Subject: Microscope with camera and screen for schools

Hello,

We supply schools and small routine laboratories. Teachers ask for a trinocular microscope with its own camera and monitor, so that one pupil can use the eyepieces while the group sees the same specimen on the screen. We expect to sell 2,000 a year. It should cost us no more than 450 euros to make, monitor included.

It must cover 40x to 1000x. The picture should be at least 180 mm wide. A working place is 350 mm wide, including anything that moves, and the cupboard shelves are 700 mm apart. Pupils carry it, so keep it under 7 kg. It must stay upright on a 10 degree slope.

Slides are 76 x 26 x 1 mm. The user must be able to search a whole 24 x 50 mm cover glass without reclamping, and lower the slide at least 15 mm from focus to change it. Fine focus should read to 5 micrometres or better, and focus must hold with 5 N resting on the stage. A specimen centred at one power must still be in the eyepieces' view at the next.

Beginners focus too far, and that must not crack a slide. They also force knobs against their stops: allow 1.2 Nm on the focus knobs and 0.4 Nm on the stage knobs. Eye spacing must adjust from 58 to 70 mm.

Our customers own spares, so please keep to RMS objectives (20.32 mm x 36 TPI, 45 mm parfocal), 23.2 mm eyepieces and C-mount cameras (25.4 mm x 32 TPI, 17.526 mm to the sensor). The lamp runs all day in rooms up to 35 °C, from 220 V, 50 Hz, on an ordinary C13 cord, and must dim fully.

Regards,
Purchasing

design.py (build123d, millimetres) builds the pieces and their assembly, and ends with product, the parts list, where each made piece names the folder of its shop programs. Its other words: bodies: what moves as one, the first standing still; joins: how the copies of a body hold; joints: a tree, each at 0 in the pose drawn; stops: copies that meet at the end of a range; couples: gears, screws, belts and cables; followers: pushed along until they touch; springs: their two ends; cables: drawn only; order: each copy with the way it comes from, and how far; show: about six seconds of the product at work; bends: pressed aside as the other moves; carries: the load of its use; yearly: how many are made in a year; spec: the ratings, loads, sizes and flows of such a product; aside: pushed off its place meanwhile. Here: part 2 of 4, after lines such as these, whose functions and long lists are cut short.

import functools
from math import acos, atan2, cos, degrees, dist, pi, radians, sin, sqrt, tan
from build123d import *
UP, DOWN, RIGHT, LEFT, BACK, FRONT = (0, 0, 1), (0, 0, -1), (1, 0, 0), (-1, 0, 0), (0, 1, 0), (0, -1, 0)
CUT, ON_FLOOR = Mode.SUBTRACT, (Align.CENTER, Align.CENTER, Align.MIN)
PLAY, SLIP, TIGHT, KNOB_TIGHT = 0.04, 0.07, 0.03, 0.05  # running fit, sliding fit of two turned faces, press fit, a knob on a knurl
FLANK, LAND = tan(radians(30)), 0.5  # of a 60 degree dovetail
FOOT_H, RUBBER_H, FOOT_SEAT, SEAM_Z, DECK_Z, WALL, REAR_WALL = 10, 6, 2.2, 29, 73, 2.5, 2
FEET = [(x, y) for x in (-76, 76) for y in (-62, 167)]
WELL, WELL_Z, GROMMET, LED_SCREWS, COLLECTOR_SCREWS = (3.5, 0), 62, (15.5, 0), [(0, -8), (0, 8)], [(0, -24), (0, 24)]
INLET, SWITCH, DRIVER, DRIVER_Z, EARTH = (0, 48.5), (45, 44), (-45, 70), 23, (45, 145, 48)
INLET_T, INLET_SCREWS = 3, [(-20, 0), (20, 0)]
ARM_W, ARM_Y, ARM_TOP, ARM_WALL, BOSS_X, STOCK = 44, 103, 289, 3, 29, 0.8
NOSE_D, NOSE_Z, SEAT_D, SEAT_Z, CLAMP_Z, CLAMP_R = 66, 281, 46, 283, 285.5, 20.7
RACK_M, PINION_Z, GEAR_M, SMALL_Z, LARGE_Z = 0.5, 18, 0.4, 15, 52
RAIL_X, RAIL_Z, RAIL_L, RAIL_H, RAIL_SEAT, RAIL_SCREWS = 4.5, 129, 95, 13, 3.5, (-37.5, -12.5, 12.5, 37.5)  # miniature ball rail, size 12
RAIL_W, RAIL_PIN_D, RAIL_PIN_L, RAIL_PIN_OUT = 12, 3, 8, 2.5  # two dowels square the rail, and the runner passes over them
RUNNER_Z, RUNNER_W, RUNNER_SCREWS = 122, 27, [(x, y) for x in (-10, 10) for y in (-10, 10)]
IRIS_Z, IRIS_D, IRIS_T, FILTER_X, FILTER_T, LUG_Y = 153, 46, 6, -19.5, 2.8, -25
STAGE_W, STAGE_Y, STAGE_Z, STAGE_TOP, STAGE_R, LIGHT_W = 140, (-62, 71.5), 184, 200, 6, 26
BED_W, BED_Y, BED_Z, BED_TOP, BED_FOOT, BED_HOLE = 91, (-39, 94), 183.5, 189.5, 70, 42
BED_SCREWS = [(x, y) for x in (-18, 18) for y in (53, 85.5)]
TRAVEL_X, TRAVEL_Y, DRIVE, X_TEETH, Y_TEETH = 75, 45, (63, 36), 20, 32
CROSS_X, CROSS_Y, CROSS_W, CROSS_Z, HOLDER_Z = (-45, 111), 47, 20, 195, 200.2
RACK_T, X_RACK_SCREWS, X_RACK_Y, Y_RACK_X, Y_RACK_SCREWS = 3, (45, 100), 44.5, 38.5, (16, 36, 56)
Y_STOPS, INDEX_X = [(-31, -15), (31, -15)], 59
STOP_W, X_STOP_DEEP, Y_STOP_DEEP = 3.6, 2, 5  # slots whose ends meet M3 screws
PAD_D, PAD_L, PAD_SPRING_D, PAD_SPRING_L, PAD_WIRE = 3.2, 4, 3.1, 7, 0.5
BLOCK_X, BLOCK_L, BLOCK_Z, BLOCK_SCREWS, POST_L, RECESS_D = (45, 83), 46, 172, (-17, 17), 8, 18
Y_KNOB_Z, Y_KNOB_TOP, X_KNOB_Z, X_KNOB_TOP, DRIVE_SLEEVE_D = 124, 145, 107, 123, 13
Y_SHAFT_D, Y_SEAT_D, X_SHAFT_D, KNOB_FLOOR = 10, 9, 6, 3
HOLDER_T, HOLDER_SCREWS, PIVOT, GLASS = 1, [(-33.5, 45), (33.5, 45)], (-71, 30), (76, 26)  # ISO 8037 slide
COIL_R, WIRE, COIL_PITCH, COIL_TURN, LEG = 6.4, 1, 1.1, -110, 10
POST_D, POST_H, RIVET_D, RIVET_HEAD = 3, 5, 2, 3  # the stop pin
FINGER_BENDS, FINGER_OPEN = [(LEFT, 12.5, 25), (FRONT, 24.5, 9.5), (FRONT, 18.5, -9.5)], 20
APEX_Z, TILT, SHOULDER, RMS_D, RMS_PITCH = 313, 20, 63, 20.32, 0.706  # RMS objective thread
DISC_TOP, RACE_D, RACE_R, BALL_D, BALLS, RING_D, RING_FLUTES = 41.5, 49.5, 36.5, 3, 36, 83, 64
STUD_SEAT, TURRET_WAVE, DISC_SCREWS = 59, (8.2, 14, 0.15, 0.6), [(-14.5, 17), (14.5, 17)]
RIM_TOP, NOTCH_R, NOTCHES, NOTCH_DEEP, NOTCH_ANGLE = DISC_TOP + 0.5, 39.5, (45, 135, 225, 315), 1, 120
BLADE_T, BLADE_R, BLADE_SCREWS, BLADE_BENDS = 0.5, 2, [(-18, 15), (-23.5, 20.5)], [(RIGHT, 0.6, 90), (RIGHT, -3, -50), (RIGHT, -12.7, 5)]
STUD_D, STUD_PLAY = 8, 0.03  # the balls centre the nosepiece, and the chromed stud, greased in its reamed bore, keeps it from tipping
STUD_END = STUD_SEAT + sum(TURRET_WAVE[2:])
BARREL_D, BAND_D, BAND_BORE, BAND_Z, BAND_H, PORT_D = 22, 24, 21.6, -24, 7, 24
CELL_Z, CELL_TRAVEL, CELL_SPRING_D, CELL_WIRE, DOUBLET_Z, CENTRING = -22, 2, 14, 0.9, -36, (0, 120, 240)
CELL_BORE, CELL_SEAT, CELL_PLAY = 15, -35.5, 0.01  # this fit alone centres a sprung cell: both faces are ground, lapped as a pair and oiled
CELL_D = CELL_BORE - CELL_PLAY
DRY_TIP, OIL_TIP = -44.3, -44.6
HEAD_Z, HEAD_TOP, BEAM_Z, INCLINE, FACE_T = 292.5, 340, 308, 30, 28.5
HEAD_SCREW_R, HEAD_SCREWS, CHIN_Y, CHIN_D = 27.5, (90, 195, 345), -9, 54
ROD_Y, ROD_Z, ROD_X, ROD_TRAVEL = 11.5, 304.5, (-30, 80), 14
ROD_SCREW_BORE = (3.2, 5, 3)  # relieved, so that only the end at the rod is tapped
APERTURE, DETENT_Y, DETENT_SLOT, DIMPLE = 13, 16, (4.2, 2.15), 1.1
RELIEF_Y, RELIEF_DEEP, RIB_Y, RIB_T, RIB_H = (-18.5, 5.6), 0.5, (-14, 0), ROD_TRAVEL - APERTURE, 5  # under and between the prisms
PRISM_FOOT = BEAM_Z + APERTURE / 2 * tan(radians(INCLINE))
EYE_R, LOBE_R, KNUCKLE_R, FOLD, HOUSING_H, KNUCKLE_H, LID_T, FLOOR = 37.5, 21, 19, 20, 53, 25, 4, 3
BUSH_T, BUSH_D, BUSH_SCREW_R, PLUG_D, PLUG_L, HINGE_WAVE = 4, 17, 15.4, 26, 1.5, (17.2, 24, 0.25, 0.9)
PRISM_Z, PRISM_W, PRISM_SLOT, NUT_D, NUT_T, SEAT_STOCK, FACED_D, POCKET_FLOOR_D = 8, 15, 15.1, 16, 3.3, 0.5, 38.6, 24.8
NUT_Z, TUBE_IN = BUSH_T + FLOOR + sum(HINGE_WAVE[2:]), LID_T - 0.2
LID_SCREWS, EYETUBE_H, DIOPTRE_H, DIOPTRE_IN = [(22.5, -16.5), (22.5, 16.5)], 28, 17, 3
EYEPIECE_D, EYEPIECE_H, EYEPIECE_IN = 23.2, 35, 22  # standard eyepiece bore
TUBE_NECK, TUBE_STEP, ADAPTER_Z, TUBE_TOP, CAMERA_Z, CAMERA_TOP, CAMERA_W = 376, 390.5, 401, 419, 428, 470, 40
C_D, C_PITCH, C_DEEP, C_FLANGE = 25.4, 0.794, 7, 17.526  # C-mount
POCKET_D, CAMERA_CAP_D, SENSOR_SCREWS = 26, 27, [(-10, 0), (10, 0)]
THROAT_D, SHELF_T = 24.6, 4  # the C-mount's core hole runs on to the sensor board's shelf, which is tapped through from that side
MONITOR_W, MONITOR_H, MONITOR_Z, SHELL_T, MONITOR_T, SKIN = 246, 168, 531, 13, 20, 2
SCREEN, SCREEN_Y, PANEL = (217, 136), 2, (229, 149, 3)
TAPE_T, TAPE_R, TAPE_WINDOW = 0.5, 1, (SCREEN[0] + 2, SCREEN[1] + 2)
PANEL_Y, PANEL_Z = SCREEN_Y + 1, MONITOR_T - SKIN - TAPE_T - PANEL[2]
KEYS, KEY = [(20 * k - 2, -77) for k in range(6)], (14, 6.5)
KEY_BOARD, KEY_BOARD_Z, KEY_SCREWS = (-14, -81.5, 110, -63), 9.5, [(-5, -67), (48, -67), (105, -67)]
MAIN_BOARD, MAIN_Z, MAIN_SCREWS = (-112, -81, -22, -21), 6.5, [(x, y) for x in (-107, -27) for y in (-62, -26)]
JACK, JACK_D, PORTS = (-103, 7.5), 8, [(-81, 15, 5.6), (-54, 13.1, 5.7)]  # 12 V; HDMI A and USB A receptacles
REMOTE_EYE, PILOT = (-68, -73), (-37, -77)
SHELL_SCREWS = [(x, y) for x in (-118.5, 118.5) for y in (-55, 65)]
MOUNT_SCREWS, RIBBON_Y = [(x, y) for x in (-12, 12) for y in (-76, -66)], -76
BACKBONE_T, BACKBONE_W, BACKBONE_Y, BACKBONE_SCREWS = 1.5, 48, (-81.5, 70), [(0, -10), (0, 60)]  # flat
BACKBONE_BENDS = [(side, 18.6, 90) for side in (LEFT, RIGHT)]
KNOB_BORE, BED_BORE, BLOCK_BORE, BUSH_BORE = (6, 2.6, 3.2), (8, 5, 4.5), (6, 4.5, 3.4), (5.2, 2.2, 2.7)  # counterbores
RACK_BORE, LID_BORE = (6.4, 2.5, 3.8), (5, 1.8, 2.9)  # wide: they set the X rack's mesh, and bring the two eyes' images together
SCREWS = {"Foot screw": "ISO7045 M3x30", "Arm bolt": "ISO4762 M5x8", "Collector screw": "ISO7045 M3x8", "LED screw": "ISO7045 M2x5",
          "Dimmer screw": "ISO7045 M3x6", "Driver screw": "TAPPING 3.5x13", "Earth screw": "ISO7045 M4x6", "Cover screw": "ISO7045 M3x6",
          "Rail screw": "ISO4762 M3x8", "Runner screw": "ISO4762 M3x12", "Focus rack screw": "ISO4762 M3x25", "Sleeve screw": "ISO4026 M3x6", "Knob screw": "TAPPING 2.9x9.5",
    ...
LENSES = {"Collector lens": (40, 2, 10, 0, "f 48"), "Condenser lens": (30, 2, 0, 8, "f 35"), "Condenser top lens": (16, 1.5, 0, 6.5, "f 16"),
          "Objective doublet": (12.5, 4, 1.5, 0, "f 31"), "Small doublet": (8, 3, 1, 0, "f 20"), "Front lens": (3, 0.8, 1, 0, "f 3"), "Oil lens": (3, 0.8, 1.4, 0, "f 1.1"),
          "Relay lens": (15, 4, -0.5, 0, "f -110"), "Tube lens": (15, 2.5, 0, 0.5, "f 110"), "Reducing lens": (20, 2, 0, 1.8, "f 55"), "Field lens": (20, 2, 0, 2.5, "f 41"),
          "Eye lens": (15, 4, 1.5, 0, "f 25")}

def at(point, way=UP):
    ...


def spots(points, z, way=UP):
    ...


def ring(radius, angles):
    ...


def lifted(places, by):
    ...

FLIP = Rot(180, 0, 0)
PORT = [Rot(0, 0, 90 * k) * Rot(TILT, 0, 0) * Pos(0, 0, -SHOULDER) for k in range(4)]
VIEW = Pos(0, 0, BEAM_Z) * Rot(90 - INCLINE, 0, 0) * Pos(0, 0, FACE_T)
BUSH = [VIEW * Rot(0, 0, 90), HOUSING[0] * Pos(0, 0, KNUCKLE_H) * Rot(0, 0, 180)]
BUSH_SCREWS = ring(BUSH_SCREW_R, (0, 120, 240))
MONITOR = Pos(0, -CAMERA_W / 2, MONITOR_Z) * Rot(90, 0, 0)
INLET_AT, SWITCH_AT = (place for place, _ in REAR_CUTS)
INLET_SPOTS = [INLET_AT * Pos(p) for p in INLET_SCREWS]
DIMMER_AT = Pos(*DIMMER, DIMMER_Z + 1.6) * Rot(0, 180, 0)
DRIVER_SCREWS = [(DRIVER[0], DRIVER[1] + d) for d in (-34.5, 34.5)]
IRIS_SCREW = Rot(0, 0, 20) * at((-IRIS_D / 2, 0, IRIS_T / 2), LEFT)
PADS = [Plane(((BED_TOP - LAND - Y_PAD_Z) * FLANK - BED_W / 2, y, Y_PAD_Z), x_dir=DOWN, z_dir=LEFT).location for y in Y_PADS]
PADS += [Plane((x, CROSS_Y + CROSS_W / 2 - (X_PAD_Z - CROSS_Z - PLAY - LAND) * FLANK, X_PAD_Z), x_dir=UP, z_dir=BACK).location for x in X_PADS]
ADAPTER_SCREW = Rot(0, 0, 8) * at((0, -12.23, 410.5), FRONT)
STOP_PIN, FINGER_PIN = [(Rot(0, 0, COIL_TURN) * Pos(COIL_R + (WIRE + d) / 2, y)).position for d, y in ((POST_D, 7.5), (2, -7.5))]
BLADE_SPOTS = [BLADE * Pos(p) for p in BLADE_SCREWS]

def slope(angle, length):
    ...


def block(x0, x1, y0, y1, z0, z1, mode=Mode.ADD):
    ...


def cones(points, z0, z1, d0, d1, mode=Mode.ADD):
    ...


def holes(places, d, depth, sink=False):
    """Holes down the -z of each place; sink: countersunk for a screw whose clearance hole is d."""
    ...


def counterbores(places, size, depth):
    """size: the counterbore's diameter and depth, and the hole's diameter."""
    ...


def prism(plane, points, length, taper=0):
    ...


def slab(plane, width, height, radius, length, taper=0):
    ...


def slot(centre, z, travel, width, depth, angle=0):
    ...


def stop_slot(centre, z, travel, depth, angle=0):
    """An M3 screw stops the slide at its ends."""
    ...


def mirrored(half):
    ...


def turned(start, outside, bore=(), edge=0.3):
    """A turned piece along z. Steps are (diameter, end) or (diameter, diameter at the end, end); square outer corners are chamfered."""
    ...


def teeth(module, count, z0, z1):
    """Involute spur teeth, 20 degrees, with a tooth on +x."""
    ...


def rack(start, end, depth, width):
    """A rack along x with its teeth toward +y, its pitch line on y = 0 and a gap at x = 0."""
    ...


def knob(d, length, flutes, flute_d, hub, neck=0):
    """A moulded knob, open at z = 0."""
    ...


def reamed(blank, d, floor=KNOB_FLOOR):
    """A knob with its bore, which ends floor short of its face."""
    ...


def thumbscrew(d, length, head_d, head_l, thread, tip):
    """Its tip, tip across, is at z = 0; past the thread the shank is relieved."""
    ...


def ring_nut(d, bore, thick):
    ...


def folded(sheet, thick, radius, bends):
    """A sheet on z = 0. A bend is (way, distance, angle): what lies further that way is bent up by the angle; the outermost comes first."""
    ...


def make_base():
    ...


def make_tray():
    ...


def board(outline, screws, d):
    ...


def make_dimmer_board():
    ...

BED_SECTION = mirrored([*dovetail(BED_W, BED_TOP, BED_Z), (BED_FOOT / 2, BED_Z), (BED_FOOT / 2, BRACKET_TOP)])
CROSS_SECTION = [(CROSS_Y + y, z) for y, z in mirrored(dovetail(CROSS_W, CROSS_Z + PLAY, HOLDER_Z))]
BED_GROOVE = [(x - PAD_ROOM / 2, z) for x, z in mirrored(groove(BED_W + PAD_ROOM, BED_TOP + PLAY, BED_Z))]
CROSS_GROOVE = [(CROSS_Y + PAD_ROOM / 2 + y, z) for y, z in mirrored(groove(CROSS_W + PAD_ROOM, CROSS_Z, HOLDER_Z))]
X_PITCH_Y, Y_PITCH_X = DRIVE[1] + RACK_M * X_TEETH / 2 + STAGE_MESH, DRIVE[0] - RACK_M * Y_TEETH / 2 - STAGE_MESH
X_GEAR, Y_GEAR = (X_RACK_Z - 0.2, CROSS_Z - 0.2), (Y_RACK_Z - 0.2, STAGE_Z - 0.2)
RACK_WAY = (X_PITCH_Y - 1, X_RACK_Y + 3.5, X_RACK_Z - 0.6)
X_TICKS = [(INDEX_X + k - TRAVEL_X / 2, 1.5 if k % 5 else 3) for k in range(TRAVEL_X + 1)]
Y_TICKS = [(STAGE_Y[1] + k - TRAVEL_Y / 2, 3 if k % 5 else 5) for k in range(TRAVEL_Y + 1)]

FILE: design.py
X_TICK_Y, Y_TICK_X, TICK = CROSS_SECTION[2][0], 30, 0.15
BLOCK_SPOTS = [(DRIVE[0], DRIVE[1] + y) for y in BLOCK_SCREWS]
X_STOP = BLOCK_SPOTS[1]  # the drive block's rear screw also stops the cross slide

def make_stage_bed():
    with BuildPart() as part:
        add(prism(Plane.XZ.offset(-BED_Y[1]), BED_SECTION, BED_Y[1] - BED_Y[0]))
        holes([Pos(0, 0, BED_TOP)], BED_HOLE, 12)
        counterbores(spots(BED_SCREWS, BED_TOP), BED_BORE, 12)
        holes(spots(Y_STOPS + [(Y_RACK_X, y) for y in Y_RACK_SCREWS], BED_TOP), 3, 12)
        add([prism(Plane.YZ.offset(Y_TICK_X), [(y - TICK, BED_TOP), (y, BED_TOP - TICK), (y + TICK, BED_TOP)], length) for y, length in Y_TICKS], mode=CUT)
    return part.part


def make_stage():
    screw_top = PAD_L + PAD_SPRING_L + 4.5
    with BuildPart() as part:
        add(slab(Plane((0, sum(STAGE_Y) / 2, STAGE_Z)), STAGE_W, STAGE_Y[1] - STAGE_Y[0], STAGE_R, STAGE_TOP - STAGE_Z))
        add([prism(Plane.XZ.offset(-100), BED_GROOVE, 200), prism(Plane.YZ.offset(-100), CROSS_GROOVE, 200)], mode=CUT)
        block(-100, 100, *RACK_WAY, CROSS_Z, CUT)
        add(slot((0, 0), STAGE_Z, TRAVEL_Y, LIGHT_W, 20, 90), mode=CUT)
        add([stop_slot(p, BED_TOP, TRAVEL_Y, Y_STOP_DEEP, 90) for p in Y_STOPS], mode=CUT)
        holes(spots([DRIVE], STAGE_Z, DOWN), 12, CROSS_Z - STAGE_Z + 0.5)
        holes(spots(BLOCK_SPOTS[:1], STAGE_Z, DOWN), 3, 6.3)
        holes(spots([X_STOP], STAGE_Z, DOWN), 3, CROSS_Z - STAGE_Z)
        counterbores(lifted(PADS, screw_top), (4, 7.5, 3.3), screw_top + 1)
        holes(lifted(PADS, 2 * screw_top), 4.2, screw_top)
    return part.part


def make_pad():  # bevelled to the dovetail's flank
    with BuildPart() as part:
        cones([(0, 0)], -PAD_D, PAD_L, PAD_D, PAD_D)
        split(bisect_by=Plane((0, 0, 0), z_dir=(FLANK, 0, 1)))
    return part.part


def make_pad_spring():
    return washer(PAD_SPRING_D - 2 * PAD_WIRE, PAD_SPRING_D, PAD_SPRING_L)


def make_cross_slide():
    with BuildPart() as part:
        add(prism(Plane.YZ.offset(CROSS_X[0]), CROSS_SECTION, CROSS_X[1] - CROSS_X[0]))
        add(stop_slot(X_STOP, CROSS_Z, TRAVEL_X, X_STOP_DEEP), mode=CUT)
        holes(spots(HOLDER_SCREWS, HOLDER_Z), 3, 6)
        counterbores(spots([(x, X_RACK_Y) for x in X_RACK_SCREWS], HOLDER_Z), RACK_BORE, 6)
        add([prism(Plane.XZ.offset(-X_TICK_Y - 0.5), [(x - TICK, HOLDER_Z), (x, HOLDER_Z - TICK), (x + TICK, HOLDER_Z)], length + 0.5) for x, length in X_TICKS], mode=CUT)
    return part.part


def make_x_rack():
    with BuildPart() as part:
        add(rack(-43, 43, X_RACK_Y + 3 - X_PITCH_Y, RACK_T))
        holes(spots([(DRIVE[0] - x, X_PITCH_Y - X_RACK_Y) for x in X_RACK_SCREWS], RACK_T / 2), 3, RACK_T)
    return part.part


def make_y_rack():
    with BuildPart() as part:
        add(rack(-28, 28, Y_PITCH_X - BED_FOOT / 2 - 0.5, RACK_T))
        holes(spots([(DRIVE[1] - y, Y_RACK_X - Y_PITCH_X) for y in Y_RACK_SCREWS], RACK_T / 2), 3.4, RACK_T)
    return part.part


BLOCK_SECTION = [(BLOCK_X[0], BLOCK_Z), (BLOCK_X[1], BLOCK_Z), (BLOCK_X[1], STAGE_TOP - 1), (STAGE_W / 2 + 0.2, STAGE_TOP - 1), (STAGE_W / 2 + 0.2, STAGE_Z),
                 (Y_PITCH_X + 1.5, STAGE_Z), (Y_PITCH_X + 1.5, Y_GEAR[0]), (BLOCK_X[0], Y_GEAR[0])]


def make_drive_block():
    front, back = DRIVE[1] - BLOCK_L / 2, DRIVE[1] + BLOCK_L / 2
    with BuildPart() as part:
        add(prism(Plane.XZ.offset(-back), BLOCK_SECTION, BLOCK_L))
        block(*BLOCK_X, front + POST_L, back, STAGE_Z, STAGE_TOP, CUT)
        holes(spots([DRIVE], STAGE_Z), RECESS_D, STAGE_Z - Y_GEAR[0])
        holes(spots([DRIVE], STAGE_Z), DRIVE_SLEEVE_D, 12)
        counterbores(spots(BLOCK_SPOTS, BLOCK_Z, DOWN), BLOCK_BORE, 12)
    return part.part


def make_drive_sleeve():  # pressed into the block; the Y shaft runs in its whole length
    return turned(Y_KNOB_TOP + 0.5, [(DRIVE_SLEEVE_D - 0.2, BLOCK_Z), (DRIVE_SLEEVE_D + KNOB_TIGHT, Y_GEAR[0])], [(Y_SHAFT_D, Y_GEAR[0])])


def make_y_shaft():  # knurled for its knob
    with BuildPart() as part:
        add(turned(Y_KNOB_Z - 0.5, [(Y_SEAT_D, Y_KNOB_TOP), (Y_SHAFT_D - PLAY, Y_GEAR[1])]))
        add(teeth(RACK_M, Y_TEETH, *Y_GEAR))
        Cylinder((X_SHAFT_D + 0.05) / 2, 2 * STAGE_TOP, mode=CUT)
    return part.part


def make_x_shaft():  # knurled for its knob
    with BuildPart() as part:
        add(turned(X_KNOB_Z + KNOB_FLOOR, [(X_SHAFT_D, Y_GEAR[1]), (8.5, X_GEAR[1])]))
        add(teeth(RACK_M, X_TEETH, *X_GEAR))
    return part.part


def make_y_knob():
    return reamed(knob(28, Y_KNOB_TOP - Y_KNOB_Z, 14, 4.5, 14), Y_SEAT_D - KNOB_TIGHT, 0)


def make_x_knob():
    return reamed(knob(23.5, X_KNOB_TOP - X_KNOB_Z, 14, 4, 11), X_SHAFT_D - KNOB_TIGHT)


VERNIER, VERNIER_TICK, VERNIER_TICKS = (20, 7, 0.5), 2.5, [0.9 * k for k in range(11)]


def make_vernier():
    length, width, thick = VERNIER
    with BuildPart() as part:
        block(-length / 2 + 1, length / 2 + 1, 0, width, 0, thick)
        for x in VERNIER_TICKS:
            block(x - 0.08, x + 0.08, 0, VERNIER_TICK, thick - 0.3, thick, CUT)
    return part.part


def make_stop_pin():  # riveted flush into the holder
    return turned(0, [(RIVET_HEAD, RIVET_D, (RIVET_HEAD - RIVET_D) / 2), (RIVET_D, HOLDER_T), (POST_D, HOLDER_T + POST_H)], edge=0)


def make_holder():  # no higher than the glass and its cover, so that it passes under the oil lens
    x, y = GLASS[0] / 2, GLASS[1] / 2
    with BuildPart() as part:
        with BuildSketch() as plan:
            Polygon((-80, 16), (-60, y), (x, y), (x, -8), (x + 9, -8), (x + 9, 50), (-55, 50), (-80, 39), align=None)
            fillet(plan.vertices().filter_by(lambda v: dist((v.X, v.Y), (x, y)) > 1), 3)
            with Locations((0, y - 4)):
                Circle(16, mode=CUT)  # room for the objectives
            with Locations((x, y)):
                Circle(2, mode=CUT)
        extrude(amount=HOLDER_T)
        holes(spots(HOLDER_SCREWS, HOLDER_T), 3.4, HOLDER_T)
        holes(spots([PIVOT], 0, DOWN), 2.25, HOLDER_T, True)
        holes(spots([PIVOT], 0, DOWN), 3.2, HOLDER_T)
        add(Pos(PIVOT) * Pos(STOP_PIN) * make_stop_pin(), mode=CUT)
    return part.part


def finger_blank():
    edge = STOP_PIN.X - POST_D / 2
    with BuildPart() as part:
        with BuildSketch() as plan:
            Polygon((edge, 0), (edge, -27), (22, -30), (39, -44), (36, -47.5), (19, -35), (-5, -32), (-5, -8), (-29, -8), (-29, -1), (0, -1), align=None)
            fillet(plan.vertices().filter_by_position(Axis.X, -10, 25).filter_by_position(Axis.Y, -50, -20), 5)
            fillet(plan.vertices().filter_by(lambda v: abs(v.X) > 28), 2)
            Circle(7)
            with Locations(Rot(0, 0, degrees(atan2(STOP_PIN.Y, STOP_PIN.X)) + FINGER_OPEN) * Pos(0, POST_D / 2)):
                Rectangle(12.5, 4, align=Align.MIN)  # meets the stop pin when open
        extrude(amount=HOLDER_T)
        holes([Pos(0, 0, HOLDER_T)], 5.2, HOLDER_T)
        holes([Pos(0, 0, HOLDER_T) * Pos(FINGER_PIN)], 2 - TIGHT, HOLDER_T)
    return part.part


def make_finger():  # its tail stands up for the thumb, its slanted tip steps down to the glass and presses it into the holder's corner
    return folded(finger_blank(), HOLDER_T, HOLDER_T, FINGER_BENDS)


def make_finger_cap():
    return turned(0, [(5, HOLDER_T + 0.1), (11, 4.6), (17, 8)], [(2.6, 0.4), (2, 6.7), (0, 8)])

def make_finger_spring():
    with BuildPart() as part:
        with BuildLine() as path:
            coil = Helix(COIL_PITCH, 2 * COIL_PITCH, COIL_R)
            Line(coil @ 0 - (coil % 0) * LEG, coil @ 0)
            Line(coil @ 1, coil @ 1 + (coil % 1) * LEG)
        for edge in path.edges():
            with BuildSketch(Plane(edge @ 0, z_dir=edge % 0)):
                Circle(WIRE / 2)
            sweep(path=edge, is_frenet=True)
    return part.part


def make_thumbscrew():
    return thumbscrew(3, 6, 6.2, 7, 4.8, 2.3)


# ---------------------------------------------------------------- turret and objectives

BALL_Z = BALL_D / 2 - RACE_D
BALL_SPOTS = ring(RACE_R, range(0, 360, 360 // BALLS))
FLUTE_SPOTS = ring(RING_D / 2 + 1, [360 * k / RING_FLUTES for k in range(RING_FLUTES)])


def make_turret_disc():
    reach = RACE_R - BALL_D / sqrt(2)  # the race is a 45 degree cone; at 2 N each, the balls burnish their track in it
    with BuildPart() as part:
        add(turned(-STUD_END, [(STUD_D - STUD_PLAY, BALL_Z), (2 * reach, 75, BALL_Z + 37.5 - reach), (75, -DISC_TOP)]))
        holes([at((0, 0, -STUD_END), DOWN)], 4, 10)
        holes([Pos(0, slope(TILT, DISC_TOP + 3), -DISC_TOP)], 17, 7)
        holes(spots(DISC_SCREWS, BALL_Z, DOWN), 4.5, 7, True)
        holes(BLADE_SPOTS, 3, 7)
    return part.part


def nosepiece_blank():
    dome, rim = SHOULDER + 1.2, RACE_D + 1.5
    with BuildPart() as part:
        Sphere(dome)
        split(bisect_by=Plane.XY.offset(-rim), keep=Keep.BOTTOM)
        add(turned(-rim, [(RING_D, -RIM_TOP)], edge=0.6))
        holes([Pos(0, 0, -DISC_TOP)], 2 * RACE_R + BALL_D, RACE_D - DISC_TOP)
        holes([Location()], STUD_D, dome)
        holes([at((0, 0, -dome), DOWN)], 15, dome - STUD_SEAT)
    return part.part


def make_nosepiece():
    half = slope(NOTCH_ANGLE / 2, NOTCH_DEEP)
    notch = prism(Plane.YZ.offset(NOTCH_R - 3), [(-half, -RIM_TOP), (0, -RIM_TOP - NOTCH_DEEP), (half, -RIM_TOP)], 6)
    with BuildPart() as part:
        add(nosepiece_blank())
        holes([p * FLIP for p in PORT], RMS_D, 15)
        holes(lifted([p * FLIP for p in PORT], 3), PORT_D, 3)
        cones(FLUTE_SPOTS, -SHOULDER, 0, 3, 3, CUT)
        add([Rot(0, 0, a) * notch for a in NOTCHES], mode=CUT)
    return part.part


def blade_blank():
    with BuildPart() as part:
        with BuildSketch() as plan:
            Polygon((4, -1.5), (4, 1.5), (-5, 1.5), (-14, 16), (-24, 26), (-29, 21), (-6.5, -1.5), align=None)
            fillet(plan.vertices(), 1)
        extrude(amount=BLADE_T)
        holes(spots(BLADE_SCREWS, BLADE_T), 3.8, BLADE_T)  # wide: it is shifted to centre the objectives
    return part.part


def make_detent_blade():
    return folded(blade_blank(), BLADE_T, BLADE_R, BLADE_BENDS)


def make_cage():
    with BuildPart() as part:
        add(turned(0, [(2 * RACE_R + 2.4, 1)], [(2 * RACE_R - 6, 1)], 0))
        cones(BALL_SPOTS, 0, 1, BALL_D + 0.2, BALL_D + 0.2, CUT)
    return part.part


def barrel(tip, nose_d, band_z, bore):
    return turned(tip, [(nose_d, BARREL_D, tip + 2), (BARREL_D, band_z - 2.6), (BARREL_D - 0.6, band_z - 2), (BARREL_D, band_z + BAND_H), (23, 0),
                        (19.2, 1.2), (RMS_D, 4.5)], bore)


def make_barrel_4x():
    return barrel(-22, 19, BAND_Z + 7, [(11, -8), (12.6, 4.5)])


def make_barrel_10x():
    return barrel(-37.5, 18, BAND_Z, [(8.1, -33), (7, -22), (12.6, 4.5)])


def make_sprung_barrel(bore=CELL_BORE):  # M16 x 0.75 for the stop ring
    return barrel(-37, 19, BAND_Z, [(13, CELL_SEAT), (bore, -2), (16, 4.5)])


def cell(tip, guide_d=CELL_D):
    """Its bore widens with the beam behind the front lens."""
    with BuildPart() as part:
        add(turned(tip, [(5, 12.8, -40), (12.8, CELL_SEAT), (guide_d, CELL_Z), (11.5, -CELL_TRAVEL)], [(3.1, -43.15), (2.6, -42.8), (4.2, -40.5), (7.2, DOUBLET_Z), (8.1, -CELL_TRAVEL)]))
        holes([Rot(0, 0, a) * at((7.5, 0, DOUBLET_Z + 2), RIGHT) for a in CENTRING], 1.5, 4)  # the doublet is centred through them while its cement sets
    return part.part


def make_lens_cell():
    return cell(DRY_TIP)


def make_oil_cell():  # flush with its lens
    return cell(OIL_TIP)


def make_cell_spring():
    return turned(0, [(CELL_SPRING_D, -CELL_Z)], [(CELL_SPRING_D - 2 * CELL_WIRE, -CELL_Z)], 0)


def make_stop_ring():
    return ring_nut(16, 8.5, 4.5)


def make_grip_band():  # stretched on
    return washer(BAND_BORE, BAND_D, BAND_H)


# ---------------------------------------------------------------- head

HEAD_SPOTS = ring(HEAD_SCREW_R, HEAD_SCREWS)


def make_head_screw():
    return thumbscrew(4, 28, 7.5, 15, 20, 0.4)


def make_head_plate():  # three cone points draw its 45 degree dovetail down
    with BuildPart() as part:
        add(turned(SEAT_Z + 0.5, [(44, SEAT_Z + 1), (44, 38, SEAT_Z + 4), (38, ARM_TOP), (SEAT_D + 2, ARM_TOP + 0.7), (NOSE_D, HEAD_Z)], [(13, SEAT_Z + 3), (15.1, HEAD_Z)]))
        holes(spots(HEAD_SPOTS, ARM_TOP + 0.7, DOWN), 3.4, 3, True)
        holes([Pos(0, DETENT_Y, HEAD_Z)], 4, 10)
    return part.part


def head_body(inset=0):
    with BuildPart() as part:
        cones([(0, 0)], HEAD_Z - STOCK, HEAD_TOP - 1.6 * inset, NOSE_D - 2 * inset, NOSE_D - 3 - 2 * inset)
        fillet(part.edges().sort_by(Axis.Z)[-1], 6 - inset)
        if not inset:
            cones([(0, CHIN_Y)], HEAD_Z - STOCK, HEAD_TOP - 6, CHIN_D, CHIN_D - 2)  # fills the sloping face out under the hinge's flange
        split(bisect_by=Plane(VIEW).offset(-1.6 * inset or SEAT_STOCK), keep=Keep.BOTTOM)
    return part.part


def head_casting():
    with BuildPart() as room:
        add(head_body(3))
        cones(HEAD_SPOTS, HEAD_Z - STOCK, HEAD_TOP, 7, 9, CUT)
    with BuildPart() as part:
        add(head_body())
        add(room.part, mode=CUT)
        cones([(0, 0)], HEAD_TOP - 8, HEAD_TOP, 21, 22, CUT)
    return part.part


def make_head_housing():
    with BuildPart() as part:
        add(head_casting())
        split(bisect_by=Plane.XY.offset(HEAD_Z))
        split(bisect_by=Plane(VIEW), keep=Keep.BOTTOM)
        holes([Pos(0, 0, HEAD_TOP)], 24, 8)
        counterbores([VIEW], (PLUG_D, PLUG_L + 0.2, 14), 9)
        holes([BUSH[0] * p for p in spots(BUSH_SCREWS, 0)], 2.5, 7.8)
        holes(spots(HEAD_SPOTS, HEAD_Z, DOWN), 3, 7.5)
        holes([at((NOSE_D / 2, ROD_Y, ROD_Z), RIGHT)], 3.05, NOSE_D)
    return part.part


# The carriage rides on its rod, and the detent behind the rod tips it onto one foot
# Each prism is cemented by its ground side to the rib; its base reflects totally, so it has air under it and rests dry on its two end edges, outside the beam
RELIEF_Z, RIB_TOP = PRISM_FOOT - RELIEF_DEEP, PRISM_FOOT + RIB_H
CARRIAGE_SECTION = [(-19.5, HEAD_Z + PLAY), (-16.5, HEAD_Z + PLAY), (-16.5, BEAM_Z), (7.5, BEAM_Z), (7.5, HEAD_Z + 0.5), (20, HEAD_Z + 0.5), (20, BEAM_Z), (16, PRISM_FOOT),
                    (RELIEF_Y[1], PRISM_FOOT), (RELIEF_Y[1], RELIEF_Z), (RIB_Y[1], RELIEF_Z), (RIB_Y[1], RIB_TOP), (RIB_Y[0], RIB_TOP), (RIB_Y[0], RELIEF_Z),
                    (RELIEF_Y[0], RELIEF_Z), (RELIEF_Y[0], PRISM_FOOT), (-19.5, PRISM_FOOT)]
DIMPLES = [(x, DETENT_Y) for x in (-ROD_TRAVEL / 2, ROD_TRAVEL / 2)]


def make_carriage():
    width, depth = DETENT_SLOT
    with BuildPart() as part:
        add(prism(Plane.YZ.offset(-ROD_TRAVEL), CARRIAGE_SECTION, 2 * ROD_TRAVEL))
        block(-ROD_TRAVEL, -RIB_T / 2, *RIB_Y, RELIEF_Z, RIB_TOP, CUT)
        block(RIB_T / 2, ROD_TRAVEL, *RIB_Y, RELIEF_Z, RIB_TOP, CUT)
        holes(spots([(x, 0) for x, _ in DIMPLES], PRISM_FOOT), 11, 7)
        add(slot((0, DETENT_Y), HEAD_Z, ROD_TRAVEL + 4 - width, width, depth), mode=CUT)  # its ends meet the detent's body
        cones(DIMPLES, HEAD_Z + depth, HEAD_Z + depth + DIMPLE, 2 * DIMPLE, 0, CUT)
        holes([at((ROD_TRAVEL, ROD_Y, ROD_Z), RIGHT)], 3, 2 * ROD_TRAVEL)
        counterbores([at((0, ROD_Y, HEAD_Z), DOWN)], ROD_SCREW_BORE, ROD_Z + 2 - HEAD_Z)
    return part.part


def make_pull_rod():
    return turned(ROD_X[0], [(3, ROD_X[1])])


def make_rod_knob():
    return turned(0, [(5.5, 11)], [(3, 8.5), (0, 11)], 0.5)


def make_hinge_bush():  # M16 x 0.5 for its nut, which is drawn down on the shoulder
    end = NUT_Z + NUT_T
    with BuildPart() as part:
        add(turned(-PLUG_L, [(PLUG_D - PLAY, 0), (2 * KNUCKLE_R - 0.5, BUSH_T), (BUSH_D - PLAY, NUT_Z), (NUT_D - 0.7, NUT_Z + 1.2), (NUT_D, end)], [(15.1, PLUG_L), (13.5, end)], 0.2))
        counterbores(spots(BUSH_SCREWS, BUSH_T), BUSH_BORE, BUSH_T)
    return part.part


def make_hinge_nut():
    return ring_nut(23.5, NUT_D, NUT_T)


def lobe(plane, length, taper=0):
    corner = [(10, 10), (LOBE_R, LOBE_R), (EYE_R, LOBE_R)]
    with BuildPart() as part:
        with BuildSketch(plane) as plan:
            with BuildLine():
                Polyline(*corner[::-1], *[(x, -y) for x, y in corner])
                ThreePointArc((EYE_R, -LOBE_R), (EYE_R + LOBE_R, 0), (EYE_R, LOBE_R))
            make_face()
            fillet(plan.vertices().filter_by_position(Axis.X, LOBE_R - 1, LOBE_R + 1), 4)
        extrude(amount=length, taper=taper)
    return part.part


def housing_room(low):
    """The hollow of a prism housing whose knuckle begins at low; over a low knuckle it includes the room for the other."""
    top, ledge, floor = (z + SEAT_STOCK for z in (HOUSING_H, low + PRISM_Z, low + FLOOR))
    with BuildPart() as part:
        cones([(EYE_R, 0)], FLOOR, top, 34, 36.5)
        cones([(0, 0)], 0, top, 47, 44.5, CUT)
        cones([(0, 0)], floor, top, PLUG_D - 1, PLUG_D + 0.2)
        cones([(0, 0)], low - SEAT_STOCK, floor, BUSH_D - 1, BUSH_D - 0.7)
        add(prism(Plane.YZ, mirrored([(4, floor), (4.5, ledge), (PRISM_W / 2 - 0.3, ledge), (PRISM_W / 2 + 2.5, top)]), EYE_R))
        if not low:
            cones([(0, 0)], KNUCKLE_H + SEAT_STOCK, top, 38.8, 40.2)
    return part.part


def housing_casting(low):
    top = HOUSING_H + SEAT_STOCK
    with BuildPart() as part:
        add(lobe(Plane((0, 0, top), x_dir=RIGHT, z_dir=DOWN), top, 1))
        fillet(part.faces().sort_by(Axis.Z)[0].edges().filter_by(lambda e: e.center().X > 12), 2)
        cones([(17, -17), (17, 17)], 0, HOUSING_H - 2, 2.6, 0.8, CUT)  # a crease in each inner flank
        if low:
            cones([(0, 0)], 0, low - SEAT_STOCK, 40.2, 38.8, CUT)
        cones([(0, 0)], low - SEAT_STOCK, min(low + KNUCKLE_H + SEAT_STOCK, top), 2 * KNUCKLE_R - 0.8, 2 * KNUCKLE_R)
        add(housing_room(low), mode=CUT)
    return part.part


def housing(low):
    """Every face that sets an eye's axis is milled, and masked from the paint."""
    with BuildPart() as part:
        add(housing_casting(low))
        split(bisect_by=Plane.XY.offset(HOUSING_H), keep=Keep.BOTTOM)
        holes([Pos(0, 0, low)], FACED_D, 1)
        counterbores([Pos(0, 0, low + PRISM_Z)], (POCKET_FLOOR_D, PRISM_Z - FLOOR, BUSH_D), PRISM_Z)
        block(0, EYE_R, -PRISM_SLOT / 2, PRISM_SLOT / 2, low + PRISM_Z, HOUSING_H, CUT)
        holes(spots(LID_SCREWS, HOUSING_H), 2, 7.5)
        if not low:
            holes([Pos(0, 0, KNUCKLE_H + 1)], FACED_D, 1)
            holes([Pos(0, 0, KNUCKLE_H)], PLUG_D, PLUG_L + 0.2)
            holes([Rot(0, 0, 180) * p for p in spots(BUSH_SCREWS, KNUCKLE_H)], 2.5, 7.8)
    return part.part


def make_left_housing():
    return housing(0)


def make_right_housing():
    return housing(KNUCKLE_H + BUSH_T)


def make_lid():  # M25 x 0.75 for the eyetube
    with BuildPart() as part:
        add(lobe(Plane.XY, LID_T))
        holes([Pos(0, 0, LID_T)], 40.2, LID_T)
        holes([Pos(EYE_R, 0, LID_T)], 25, LID_T)
        counterbores(spots(LID_SCREWS, LID_T), LID_BORE, LID_T)
    return part.part


def make_cap():
    return turned(-0.5, [(PLUG_D, 0), (39, 5)], [(22, 2), (0, 5)], 0.7)


TUBE_FOOT = [(25, -1.2), (23.8, 0)]


def make_eyetube():
    return turned(-TUBE_IN, [*TUBE_FOOT, (28, EYETUBE_H - 2.5), (31, EYETUBE_H)], [(20, 3), (EYEPIECE_D, EYETUBE_H)])


def make_dioptre_base():  # M27 x 0.75 for the dioptre ring
    return turned(-TUBE_IN, [*TUBE_FOOT, (30, DIOPTRE_H)], [(20, 2.5), (23.6, 6), (27, DIOPTRE_H)])


def make_dioptre_ring():  # 3 mm either way is 5 dioptres
    return turned(10, [(27, 18.5), (25.8, DIOPTRE_H + DIOPTRE_IN), (34, EYETUBE_H)], [(EYEPIECE_D, EYETUBE_H)], 0.5)


def make_eyepiece():  # 10x, field 16; the stop lies in the eye lens's focus
    return turned(-EYEPIECE_IN, [(EYEPIECE_D - SLIP, 0), (27, EYEPIECE_H)], [(20.1, 4), (18, 6.5), (14.5, EYEPIECE_H - 8), (13.5, EYEPIECE_H - 6), (15.1, EYEPIECE_H)], 0.6)


# ---------------------------------------------------------------- camera and monitor

SENSOR_Z, REDUCER_Z = CAMERA_Z + C_FLANGE + 1, CAMERA_Z - 37


def make_photo_tube():
    return turned(HEAD_TOP - 5, [(24, HEAD_TOP - 1.2), (22.8, HEAD_TOP), (27, TUBE_NECK), (28.6, TUBE_STEP), (24.5 - PLAY, TUBE_TOP)],
                  [(19, REDUCER_Z - 0.2), (20.1, TUBE_TOP)])


def make_adapter():
    with BuildPart() as part:
        add(turned(ADAPTER_Z, [(32, TUBE_TOP), (35, CAMERA_Z), (24.1, CAMERA_Z + 1.2), (C_D, CAMERA_Z + 4)], [(24.5, TUBE_TOP), (19, CAMERA_Z + 4)]))
        holes(lifted([ADAPTER_SCREW], 4), 3, 5)
    return part.part


def make_camera_block():
    with BuildPart() as part:
        add(slab(Plane.XY.offset(CAMERA_Z), CAMERA_W, CAMERA_W, 1.5, CAMERA_TOP - CAMERA_Z))
        counterbores([Pos(0, 0, CAMERA_TOP)], (CAMERA_CAP_D, 7, POCKET_D), CAMERA_TOP - SENSOR_Z)
        holes([Pos(0, 0, CAMERA_TOP)], 14, CAMERA_TOP - CAMERA_Z)
        counterbores([at((0, 0, CAMERA_Z), DOWN)], (C_D, C_DEEP, THROAT_D), SENSOR_Z - SHELF_T - CAMERA_Z)
        holes(spots(SENSOR_SCREWS, SENSOR_Z), 2, SHELF_T)
        holes([MONITOR * p for p in spots(MOUNT_SCREWS, 0)], 3, 8.5)
        holes([MONITOR * Pos(0, RIBBON_Y)], 8, 8)
    return part.part


def make_camera_cap():  # M27 x 0.75; it comes off for the sensor board
    return turned(-4.5, [(CAMERA_CAP_D, -1.2), (CAMERA_CAP_D - 1.2, 0), (37, 4)], [(22, 2), (0, 4)], 0.6)


def shell_body(way, depth, inset=0):
    return slab(Plane((0, 0, SHELL_T), x_dir=RIGHT, z_dir=way), MONITOR_W - 2 * inset, MONITOR_H - 2 * inset, 6 - inset, depth - inset, 2)


def make_bezel():
    inner = MONITOR_T - SKIN
    with BuildPart() as part:
        add(shell_body(UP, MONITOR_T - SHELL_T))
        fillet(part.faces().sort_by(Axis.Z)[-1].edges(), 1.5)
        add(shell_body(UP, MONITOR_T - SHELL_T, SKIN), mode=CUT)
        add(slab(Plane((0, SCREEN_Y, inner)), *SCREEN, 0.5, SKIN), mode=CUT)
        add(slab(Plane((0, SCREEN_Y, MONITOR_T), x_dir=RIGHT, z_dir=DOWN), SCREEN[0] + 6.5, SCREEN[1] + 6.5, 3.7, 1.4, 66), mode=CUT)
        add(prism(Plane.XY.offset(MONITOR_T - 0.4), [(-29, -85), (125, -85), (125, -71.5), (-15, -71.5)], 1), mode=CUT)  # the keys' field
        add([slab(Plane((*p, inner)), KEY[0] + 0.6, KEY[1] + 0.6, 1.8, SKIN) for p in KEYS], mode=CUT)
        holes(spots([REMOTE_EYE], MONITOR_T), 3, SKIN)
        holes(spots([PILOT], MONITOR_T), 1.2, SKIN)
        add(bezel_notches(), mode=CUT)
        cones(SHELL_SCREWS, SHELL_T, inner, 5.4, 5.7)
        cones(SHELL_SCREWS, SHELL_T, inner + 0.5, 1.75, 1.65, CUT)
    return part.part


def make_panel_tape():  # double-sided acrylic foam tape: it gives as the bezel grows more than the glass
    with BuildPart() as part:
        add(slab(Plane((0, PANEL_Y, 0)), *PANEL[:2], TAPE_R, TAPE_T))
        add(slab(Plane((0, SCREEN_Y, 0)), *TAPE_WINDOW, TAPE_R, TAPE_T), mode=CUT)
    return part.part


def notch(x, width, z):
    """From the shells' seam to z, in their lower wall."""
    return prism(Plane.XZ.offset(MONITOR_H / 2 - 3), [(x + u, v) for u, v in mirrored([(width / 2 + 0.3, z), (width / 2 + 0.5, SHELL_T)])], 4)


def bezel_notches():
    return [notch(x, w, MAIN_Z + 1.6 + h + 0.3) for x, w, h in PORTS]


def port_notches():
    return [notch(x, w, MAIN_Z + 1.4) for x, w, _ in PORTS] + [notch(JACK[0], JACK_D, JACK[1] - JACK_D / 2 - 0.2)]

def make_back_shell():
    with BuildPart() as part:
        add(shell_body(DOWN, SHELL_T))
        fillet(part.faces().sort_by(Axis.Z)[0].edges(), 1.5)
        add(shell_body(DOWN, SHELL_T, SKIN), mode=CUT)
        cones(SHELL_SCREWS, SKIN, SHELL_T, 7.8, 7.4)
        cones(SHELL_SCREWS, 0, SHELL_T - SKIN, 4.9, 4.6, CUT)
        holes(spots(SHELL_SCREWS, SHELL_T), 2.4, SKIN)
        for points, top in ((KEY_SCREWS, KEY_BOARD_Z), (MAIN_SCREWS, MAIN_Z)):
            cones(points, SKIN, top, 4.8, 4.5)
            cones(points, SKIN - 0.8, top, 1.6, 1.75, CUT)
        cones([(x, y) for x in (-100, -30, 30, 100) for y in (-10, 68)] + [(30, -55), (100, -55)], SKIN, PANEL_Z, 3, 2.4)  # posts behind the panel
        holes(spots(MOUNT_SCREWS + BACKBONE_SCREWS, SKIN), 3.4, SKIN)
        holes([Pos(0, RIBBON_Y, SKIN)], 8, SKIN)
        add(port_notches(), mode=CUT)
        add([slot((-88 + 6 * k, -44), 0, 24, 2, SKIN, 90) for k in range(8)], mode=CUT)  # vents
    return part.part


def backbone_blank():
    with BuildPart() as part:
        add(slab(Plane((0, sum(BACKBONE_Y) / 2, 0)), BACKBONE_W, BACKBONE_Y[1] - BACKBONE_Y[0], 1, BACKBONE_T))
        holes(spots(MOUNT_SCREWS + BACKBONE_SCREWS, BACKBONE_T), 3.4, BACKBONE_T)
        holes(spots(KEY_SCREWS[:1], BACKBONE_T), 5.6, BACKBONE_T)  # the key board's boss
        add(slot((0, RIBBON_Y - 5), 0, 10, 10, BACKBONE_T, 90), mode=CUT)
    return part.part


def make_backbone():  # a steel channel carries the screen on the camera block
    return folded(backbone_blank(), BACKBONE_T, BACKBONE_T, BACKBONE_BENDS)


def make_keypad():
    web, (first, y) = MONITOR_T - SKIN - 1, KEYS[0]
    with BuildPart() as part:
        block(first - 11.5, KEYS[-1][0] + 11.5, y - 4.4, y + 4.6, web, web + 1)
        add([slab(Plane((*p, web + 1)), *KEY, 1.5, SKIN + 0.4) for p in KEYS])
        cones(KEYS, KEY_BOARD_Z + 1.6 + 5.3, web, 3, 3)  # press the switches
        cones([(first - 10 + 20 * k, y) for k in range(7)], KEY_BOARD_Z + 1.6, web, 2.6, 3)  # stand on the board
    return part.part


def make_key_board():
    return board(KEY_BOARD, KEY_SCREWS, 2.4)


# ---------------------------------------------------------------- bought parts

@functools.cache
def screw(name):
    kind, size = SCREWS[name].split()
    d, length = map(float, size.strip("M").split("x"))
    head = {"ISO4762": [(d, 0), (1.5 * d + 1, d)], "ISO7380": [(d, 0), (1.9 * d, 0.08 * d), (1.9 * d, 0.9 * d, 0.55 * d)], "ISO4026": [(d, 0)], "ISO4017": [(d, 0)],
            "ISO10642": [(d, -0.62 * d), (d, 2.24 * d, 0)]}.get(kind, [(d, 0), (1.9 * d, 0.4 * d), (1.9 * d, 1.1 * d, 0.8 * d)])
    with BuildPart() as part:
        add(turned(-length, [(0.76 * d, d, 0.12 * d - length), *head], edge=0))
        with BuildSketch(Plane.XY.offset(head[-1][-1])):
            if kind in ("ISO7045", "TAPPING"):
                Rectangle(0.9 * d, 0.22 * d)
                Rectangle(0.22 * d, 0.9 * d)
            else:
                RegularPolygon({"ISO4026": 0.25, "ISO4017": 0.915}.get(kind, 0.33) * d, 6, major_radius=False)
        extrude(amount=2 * d / 3) if kind == "ISO4017" else extrude(amount=-0.4 * d, mode=CUT)
    return part.part


@functools.cache
def lens(name):
    d, rim, top, bottom, _ = LENSES[name]
    with BuildPart() as part:
        with BuildSketch(Plane.XZ):
            with BuildLine():
                for z, bulge in ((0, -bottom), (rim, top)):
                    TangentArc((0, z + bulge), (d / 2, z), tangent=(1, 0)) if bulge else Line((0, z), (d / 2, z))
                Line((d / 2, 0), (d / 2, rim))
                Line((0, -bottom), (0, rim + top))
            make_face()
        revolve(axis=Axis.Z)
    return part.part


def washer(bore, d, thick):
    return turned(0, [(d, thick)], [(bore, thick)], 0)


def dowel(d, length):
    return turned(0, [(d, length)], edge=0.1 * d)


def wave_washer(bore, d, thick, high):
    wave = (high - thick) / 2
    rims = [Edge.make_spline([(*ring(r / 2, [a])[0], wave + wave * cos(radians(3 * a))) for a in range(0, 360, 10)], periodic=True) for r in (bore, d)]
    with BuildPart() as part:
        extrude(Face.make_surface_from_curves(*rims), amount=thick, dir=UP)
    return part.part


def nested(places, wave):
    """Two wave washers, one in the other, press twice as hard."""
    return many([p * Pos(0, 0, k * wave[2]) for p in places for k in (0, 1)], wave_washer(*wave))


def make_nut():
    with BuildPart() as part:
        with BuildSketch():
            RegularPolygon(2.75, 6, major_radius=False)
            Circle(1.5, mode=CUT)
        extrude(amount=2.4)
    return part.part


def rail_bar(length, play=0):
    side = RAIL_W / 2 + play
    half = [(side, -play), (side, 3.6), (side - 1, 4.6), (side - 1, 5.4), (side, 6.4), (side, 7.6 + play), (side - 0.4, 8 + play)]
    return prism(Plane.YZ.offset(-length / 2), mirrored(half), length)


def make_rail():
    with BuildPart() as part:
        add(rail_bar(RAIL_L))
        counterbores([Pos(x, 0, 8) for x in RAIL_SCREWS], (6, 8 - RAIL_SEAT, 3.5), 8)
    return part.part


def make_runner():
    with BuildPart() as part:
        block(-16.2, 16.2, -RUNNER_W / 2, RUNNER_W / 2, 3, RAIL_H)
        block(-22.7, 22.7, -13.1, 13.1, 3, RAIL_H - 0.5)  # end caps
        add(rail_bar(50, 0.15), mode=CUT)
        holes(spots(RUNNER_SCREWS, RAIL_H), 3, 3.5)
    return part.part


def set_screw(d, length, tip):
    """Its tip ends at z = 0."""
    with BuildPart() as part:
        add(turned(0, [tip, (d, length)], edge=0))
        with BuildSketch(Plane.XY.offset(length)):
            RegularPolygon(d / 4, 6, major_radius=False)
        extrude(amount=-d / 2, mode=CUT)
    return part.part


def make_foot():
    with BuildPart() as part:
        add(turned(-RUBBER_H, [(10, 12, 0)], [(6.8, -FOOT_SEAT), (8.4, 1 - FOOT_SEAT), (3.3, 0)], 0))
        fillet(part.faces().sort_by(Axis.Z)[0].outer_wire().edges(), 0.8)
    return part.part


def make_inlet():  # IEC 60320 C14
    pins = [(-7, 3), (7, 3), (0, 7)]
    with BuildPart() as part:
        with BuildSketch():
            RectangleRounded(31, 36, 2)
            with Locations(*INLET_SCREWS):
                Circle(5)
            make_hull()
        extrude(amount=INLET_T)
        add(slab(Plane.XY, 27.1, 31.6, 2.3, -24))
        block(-11.5, 11.5, -13.7, -6.7, 2.5, 3, CUT)  # fuse drawer
        holes(spots(INLET_SCREWS, INLET_T), 3.4, INLET_T, True)
        add(prism(Plane.XY.offset(3), mirrored([(12.3, -3.3), (12.3, 8.3), (7.3, 13.3)]), -16.5), mode=CUT)
        for x, y in pins:
            block(x - 1, x + 1, y - 2, y + 2, -14, 1.5)
            block(x - 0.4, x + 0.4, y - 2.4, y + 2.4, -32, -24)
    return part.part


SWITCH_TABS = [(x, y) for y in (-5.5, 5.5) for x in (0, 7)]  # live in and out, neutral in and out


def make_switch():
    with BuildPart() as part:
        add(slab(Plane.XY, 21, 24, 1, 2))
        block(-9.45, 9.45, -10.85, 10.85, -12.5, 0)
        add(prism(Plane.XZ.offset(-4.8), mirrored([(9.4, 0.1 - REAR_WALL), (10.15, -REAR_WALL - 0.4), (9.4, -8)]), 9.6))
        block(-8.45, 8.45, -10.15, 10.15, -4.6, 2, CUT)
        holes([at((0, 10.6, 1), BACK)], 1.3, 21.2)
        for x, y in SWITCH_TABS:
            block(x - 0.4, x + 0.4, y - 2.4, y + 2.4, -20, -12.5)
    return part.part


def make_rocker():
    with BuildPart() as level:
        add(prism(Plane.XZ.offset(-10), [(0, 1.3), *mirrored([(8.3, 1.3 + slope(10, 8.3)), (8.3, -2)])], 20))
        Cylinder(8.3, 20, rotation=(90, 0, 0), mode=Mode.INTERSECT)
        Cylinder(0.6, 21.1, rotation=(90, 0, 0))
    with BuildPart() as part, Locations(Pos(0, 0, 1) * Rot(0, -10, 0)):
        add(level.part)
    return part.part


def make_driver():
    with BuildPart() as part:
        add(slab(Plane.XY, 30, 60, 2, 20))
        add(slab(Plane.XY, 18, 78, 3, 3))
        add([slot((0, y), 0, 10, 4, 3, 90) for y in (-39.5, 39.5)], mode=CUT)
    return part.part


def make_led():
    with BuildPart() as part:
        cones([(0, 0)], 0, 1.6, 20, 20)
        cones([(0, 0)], 1.6, 3.6, 8, 6)
        holes(spots(LED_SCREWS, 1.6), 2.4, 1.6)
    return part.part


def make_earth_tag():
    with BuildPart() as part:
        add([washer(4.3, 7, 0.3), slot((8.25, 0), 0, 8, 3.5, 0.3)])
        holes([Pos(12.25, 0, 0.3)], 1.6, 0.3)
    return part.part


def make_pot():
    with BuildPart() as part:
        block(-4.75, 4.75, -5.6, 5, 0, 10)
        cones([(0, 0)], 10, 15, 7, 7)
        holes([Pos(0, 0, 15)], 6.1, 7)
    return part.part


def make_pot_shaft():
    with BuildPart() as part:
        cones([(0, 0)], 8.1, 25, 6, 6)
        block(1.5, 4, -4, 4, 18, 25, CUT)
    return part.part


def make_iris():
    with BuildPart() as part:
        add(turned(0, [(IRIS_D, IRIS_T), (34, IRIS_T + 4)], [(30, 2), (34.2, 4), (30, 4.5), (14, 4.8), (30, IRIS_T + 4)]))
        block(-1, 30, -30, 1, 2, 4, CUT)  # the lever's slot
        holes([at((FILTER_X, 0, 0), DOWN)], 3, IRIS_T)
        holes([IRIS_SCREW], 2, 5)
    return part.part


def make_iris_lever():
    with BuildPart() as part:
        add(Pos(0, 0, 2.05) * washer(30, 34.1, 1.9))
        block(16, 27, -1, 1, 2.05, 3.95)
    return part.part


def make_plunger():
    return turned(-9, [(4, 0)], [(0, -5.5), (2.6, -0.15), (2.45, 0)])


def make_ball(d):
    with BuildPart() as part:
        Sphere(d / 2)
    return part.part


def head_prism(splits):
    """A 30 degree prism: the beam meets its coated back, is totally reflected at its base, and leaves square to its front, turned by 60 degrees.
    The camera's has a half-silvered back, and a wedge cemented on that lets the rest go straight up."""
    edge, height = APERTURE / 2, APERTURE * cos(radians(INCLINE))
    return prism(Plane.YZ.offset(-edge), [(-3 * edge, 0), (edge, 0), *[(edge, height)] * splits, (-2 * edge, height)], APERTURE)


def make_rhomboid(splits):
    """The splitter carries a cube, so that both eyes look through as much glass."""
    half = PRISM_W / 2
    top = [(EYE_R + half, 2 * PRISM_W), (EYE_R - half, 2 * PRISM_W), (EYE_R - half, PRISM_W), (-half, PRISM_W)] if splits else [(half, PRISM_W)]
    return prism(Plane.XZ.offset(-half), [(-half, 0), (EYE_R - half, 0), (EYE_R + half, PRISM_W), *top], PRISM_W)


def make_sensor_board():
    with BuildPart() as part:
        cones([(0, 0)], 0, 1.6, 25, 25)
        block(-5, 5, -4, 4, -1, 0)
        holes(spots(SENSOR_SCREWS, 1.6), 2.2, 1.6)
    return part.part


def make_main_board():
    with BuildPart() as part:
        add(board(MAIN_BOARD, MAIN_SCREWS, 2.4))
        block(-75, -59, -52, -36, 1.6, 4)
        block(JACK[0] - 4.5, JACK[0] + 4.5, -MONITOR_H / 2, -70, 0, 1.6, CUT)
        cones([REMOTE_EYE], 1.6, 7.5, 5, 5)
        cones([PILOT], 1.6, 11, 3, 3)
        for x, w, h in PORTS:
            block(x - w / 2, x + w / 2, -MONITOR_H / 2 - 0.7, -74, 1.6, 1.6 + h)
            block(x - w / 2 + 0.4, x + w / 2 - 0.4, -MONITOR_H / 2 - 1, -75, 2, 1.2 + h, CUT)
    return part.part


def make_jack():  # for a plug of 5.5 x 2.1
    with BuildPart() as part:
        block(-4.5, 4.5, -5, 5, -14.7, -3.5)
        cones([(0, 0)], -3.5, 0, JACK_D, JACK_D)
        add(Pos(0, 0, -9.5) * washer(2, 6, 9.5), mode=CUT)
    return part.part


def make_panel():
    return slab(Plane.XY, *PANEL[:2], 1, PANEL[2])


# ---------------------------------------------------------------- assembly

def many(places, part):
    return [p * part for p in places]


def fixed(name, places, lift=0):
    return many(lifted(places, lift), screw(name))


if __name__ == "__main__":
    here, cone = Location(), (0.4, 4, 1.8)  # the tip of a set screw
    pivots = [VIEW * Pos(0, 0, BUSH_T + FLOOR + z) for z in (0, KNUCKLE_H + BUSH_T)]
    assembly = Compound(children=[
        here * make_base(),  # Base-1
        here * make_tray(),  # Tray-1
        *many(spots(FEET, RUBBER_H), make_foot()),  # Rubber foot
        *many(spots(FEET, RUBBER_H), turned(-FOOT_SEAT, [(8.4, 1 - FOOT_SEAT)], [(3.3, 1 - FOOT_SEAT)], 0)),  # Foot washer
        *fixed("Foot screw", spots(FEET, RUBBER_H - FOOT_SEAT, DOWN)),  # Foot screw
        INLET_AT * make_inlet(),  # Mains inlet-1
        *fixed("Inlet screw", INLET_SPOTS, INLET_T),  # Inlet screw
        *many(lifted(INLET_SPOTS, -REAR_WALL - 2.4), make_nut()),  # Inlet nut
        SWITCH_AT * make_switch(),  # Switch-1
        SWITCH_AT * make_rocker(),  # Rocker-1
        at(EARTH, DOWN) * make_earth_tag(),  # Earth tag-1
        at(EARTH, DOWN) * Pos(0, 0, 0.3) * washer(4.1, 7.6, 0.9),  # Earth washer-1
        *fixed("Earth screw", [at(EARTH, DOWN)], 1.2),  # Earth screw
        Pos(*DRIVER, DRIVER_Z) * make_driver(),  # LED driver-1
        *fixed("Driver screw", spots(DRIVER_SCREWS, DRIVER_Z + 3)),  # Driver screw
        DIMMER_AT * make_dimmer_board(),  # Dimmer board-1
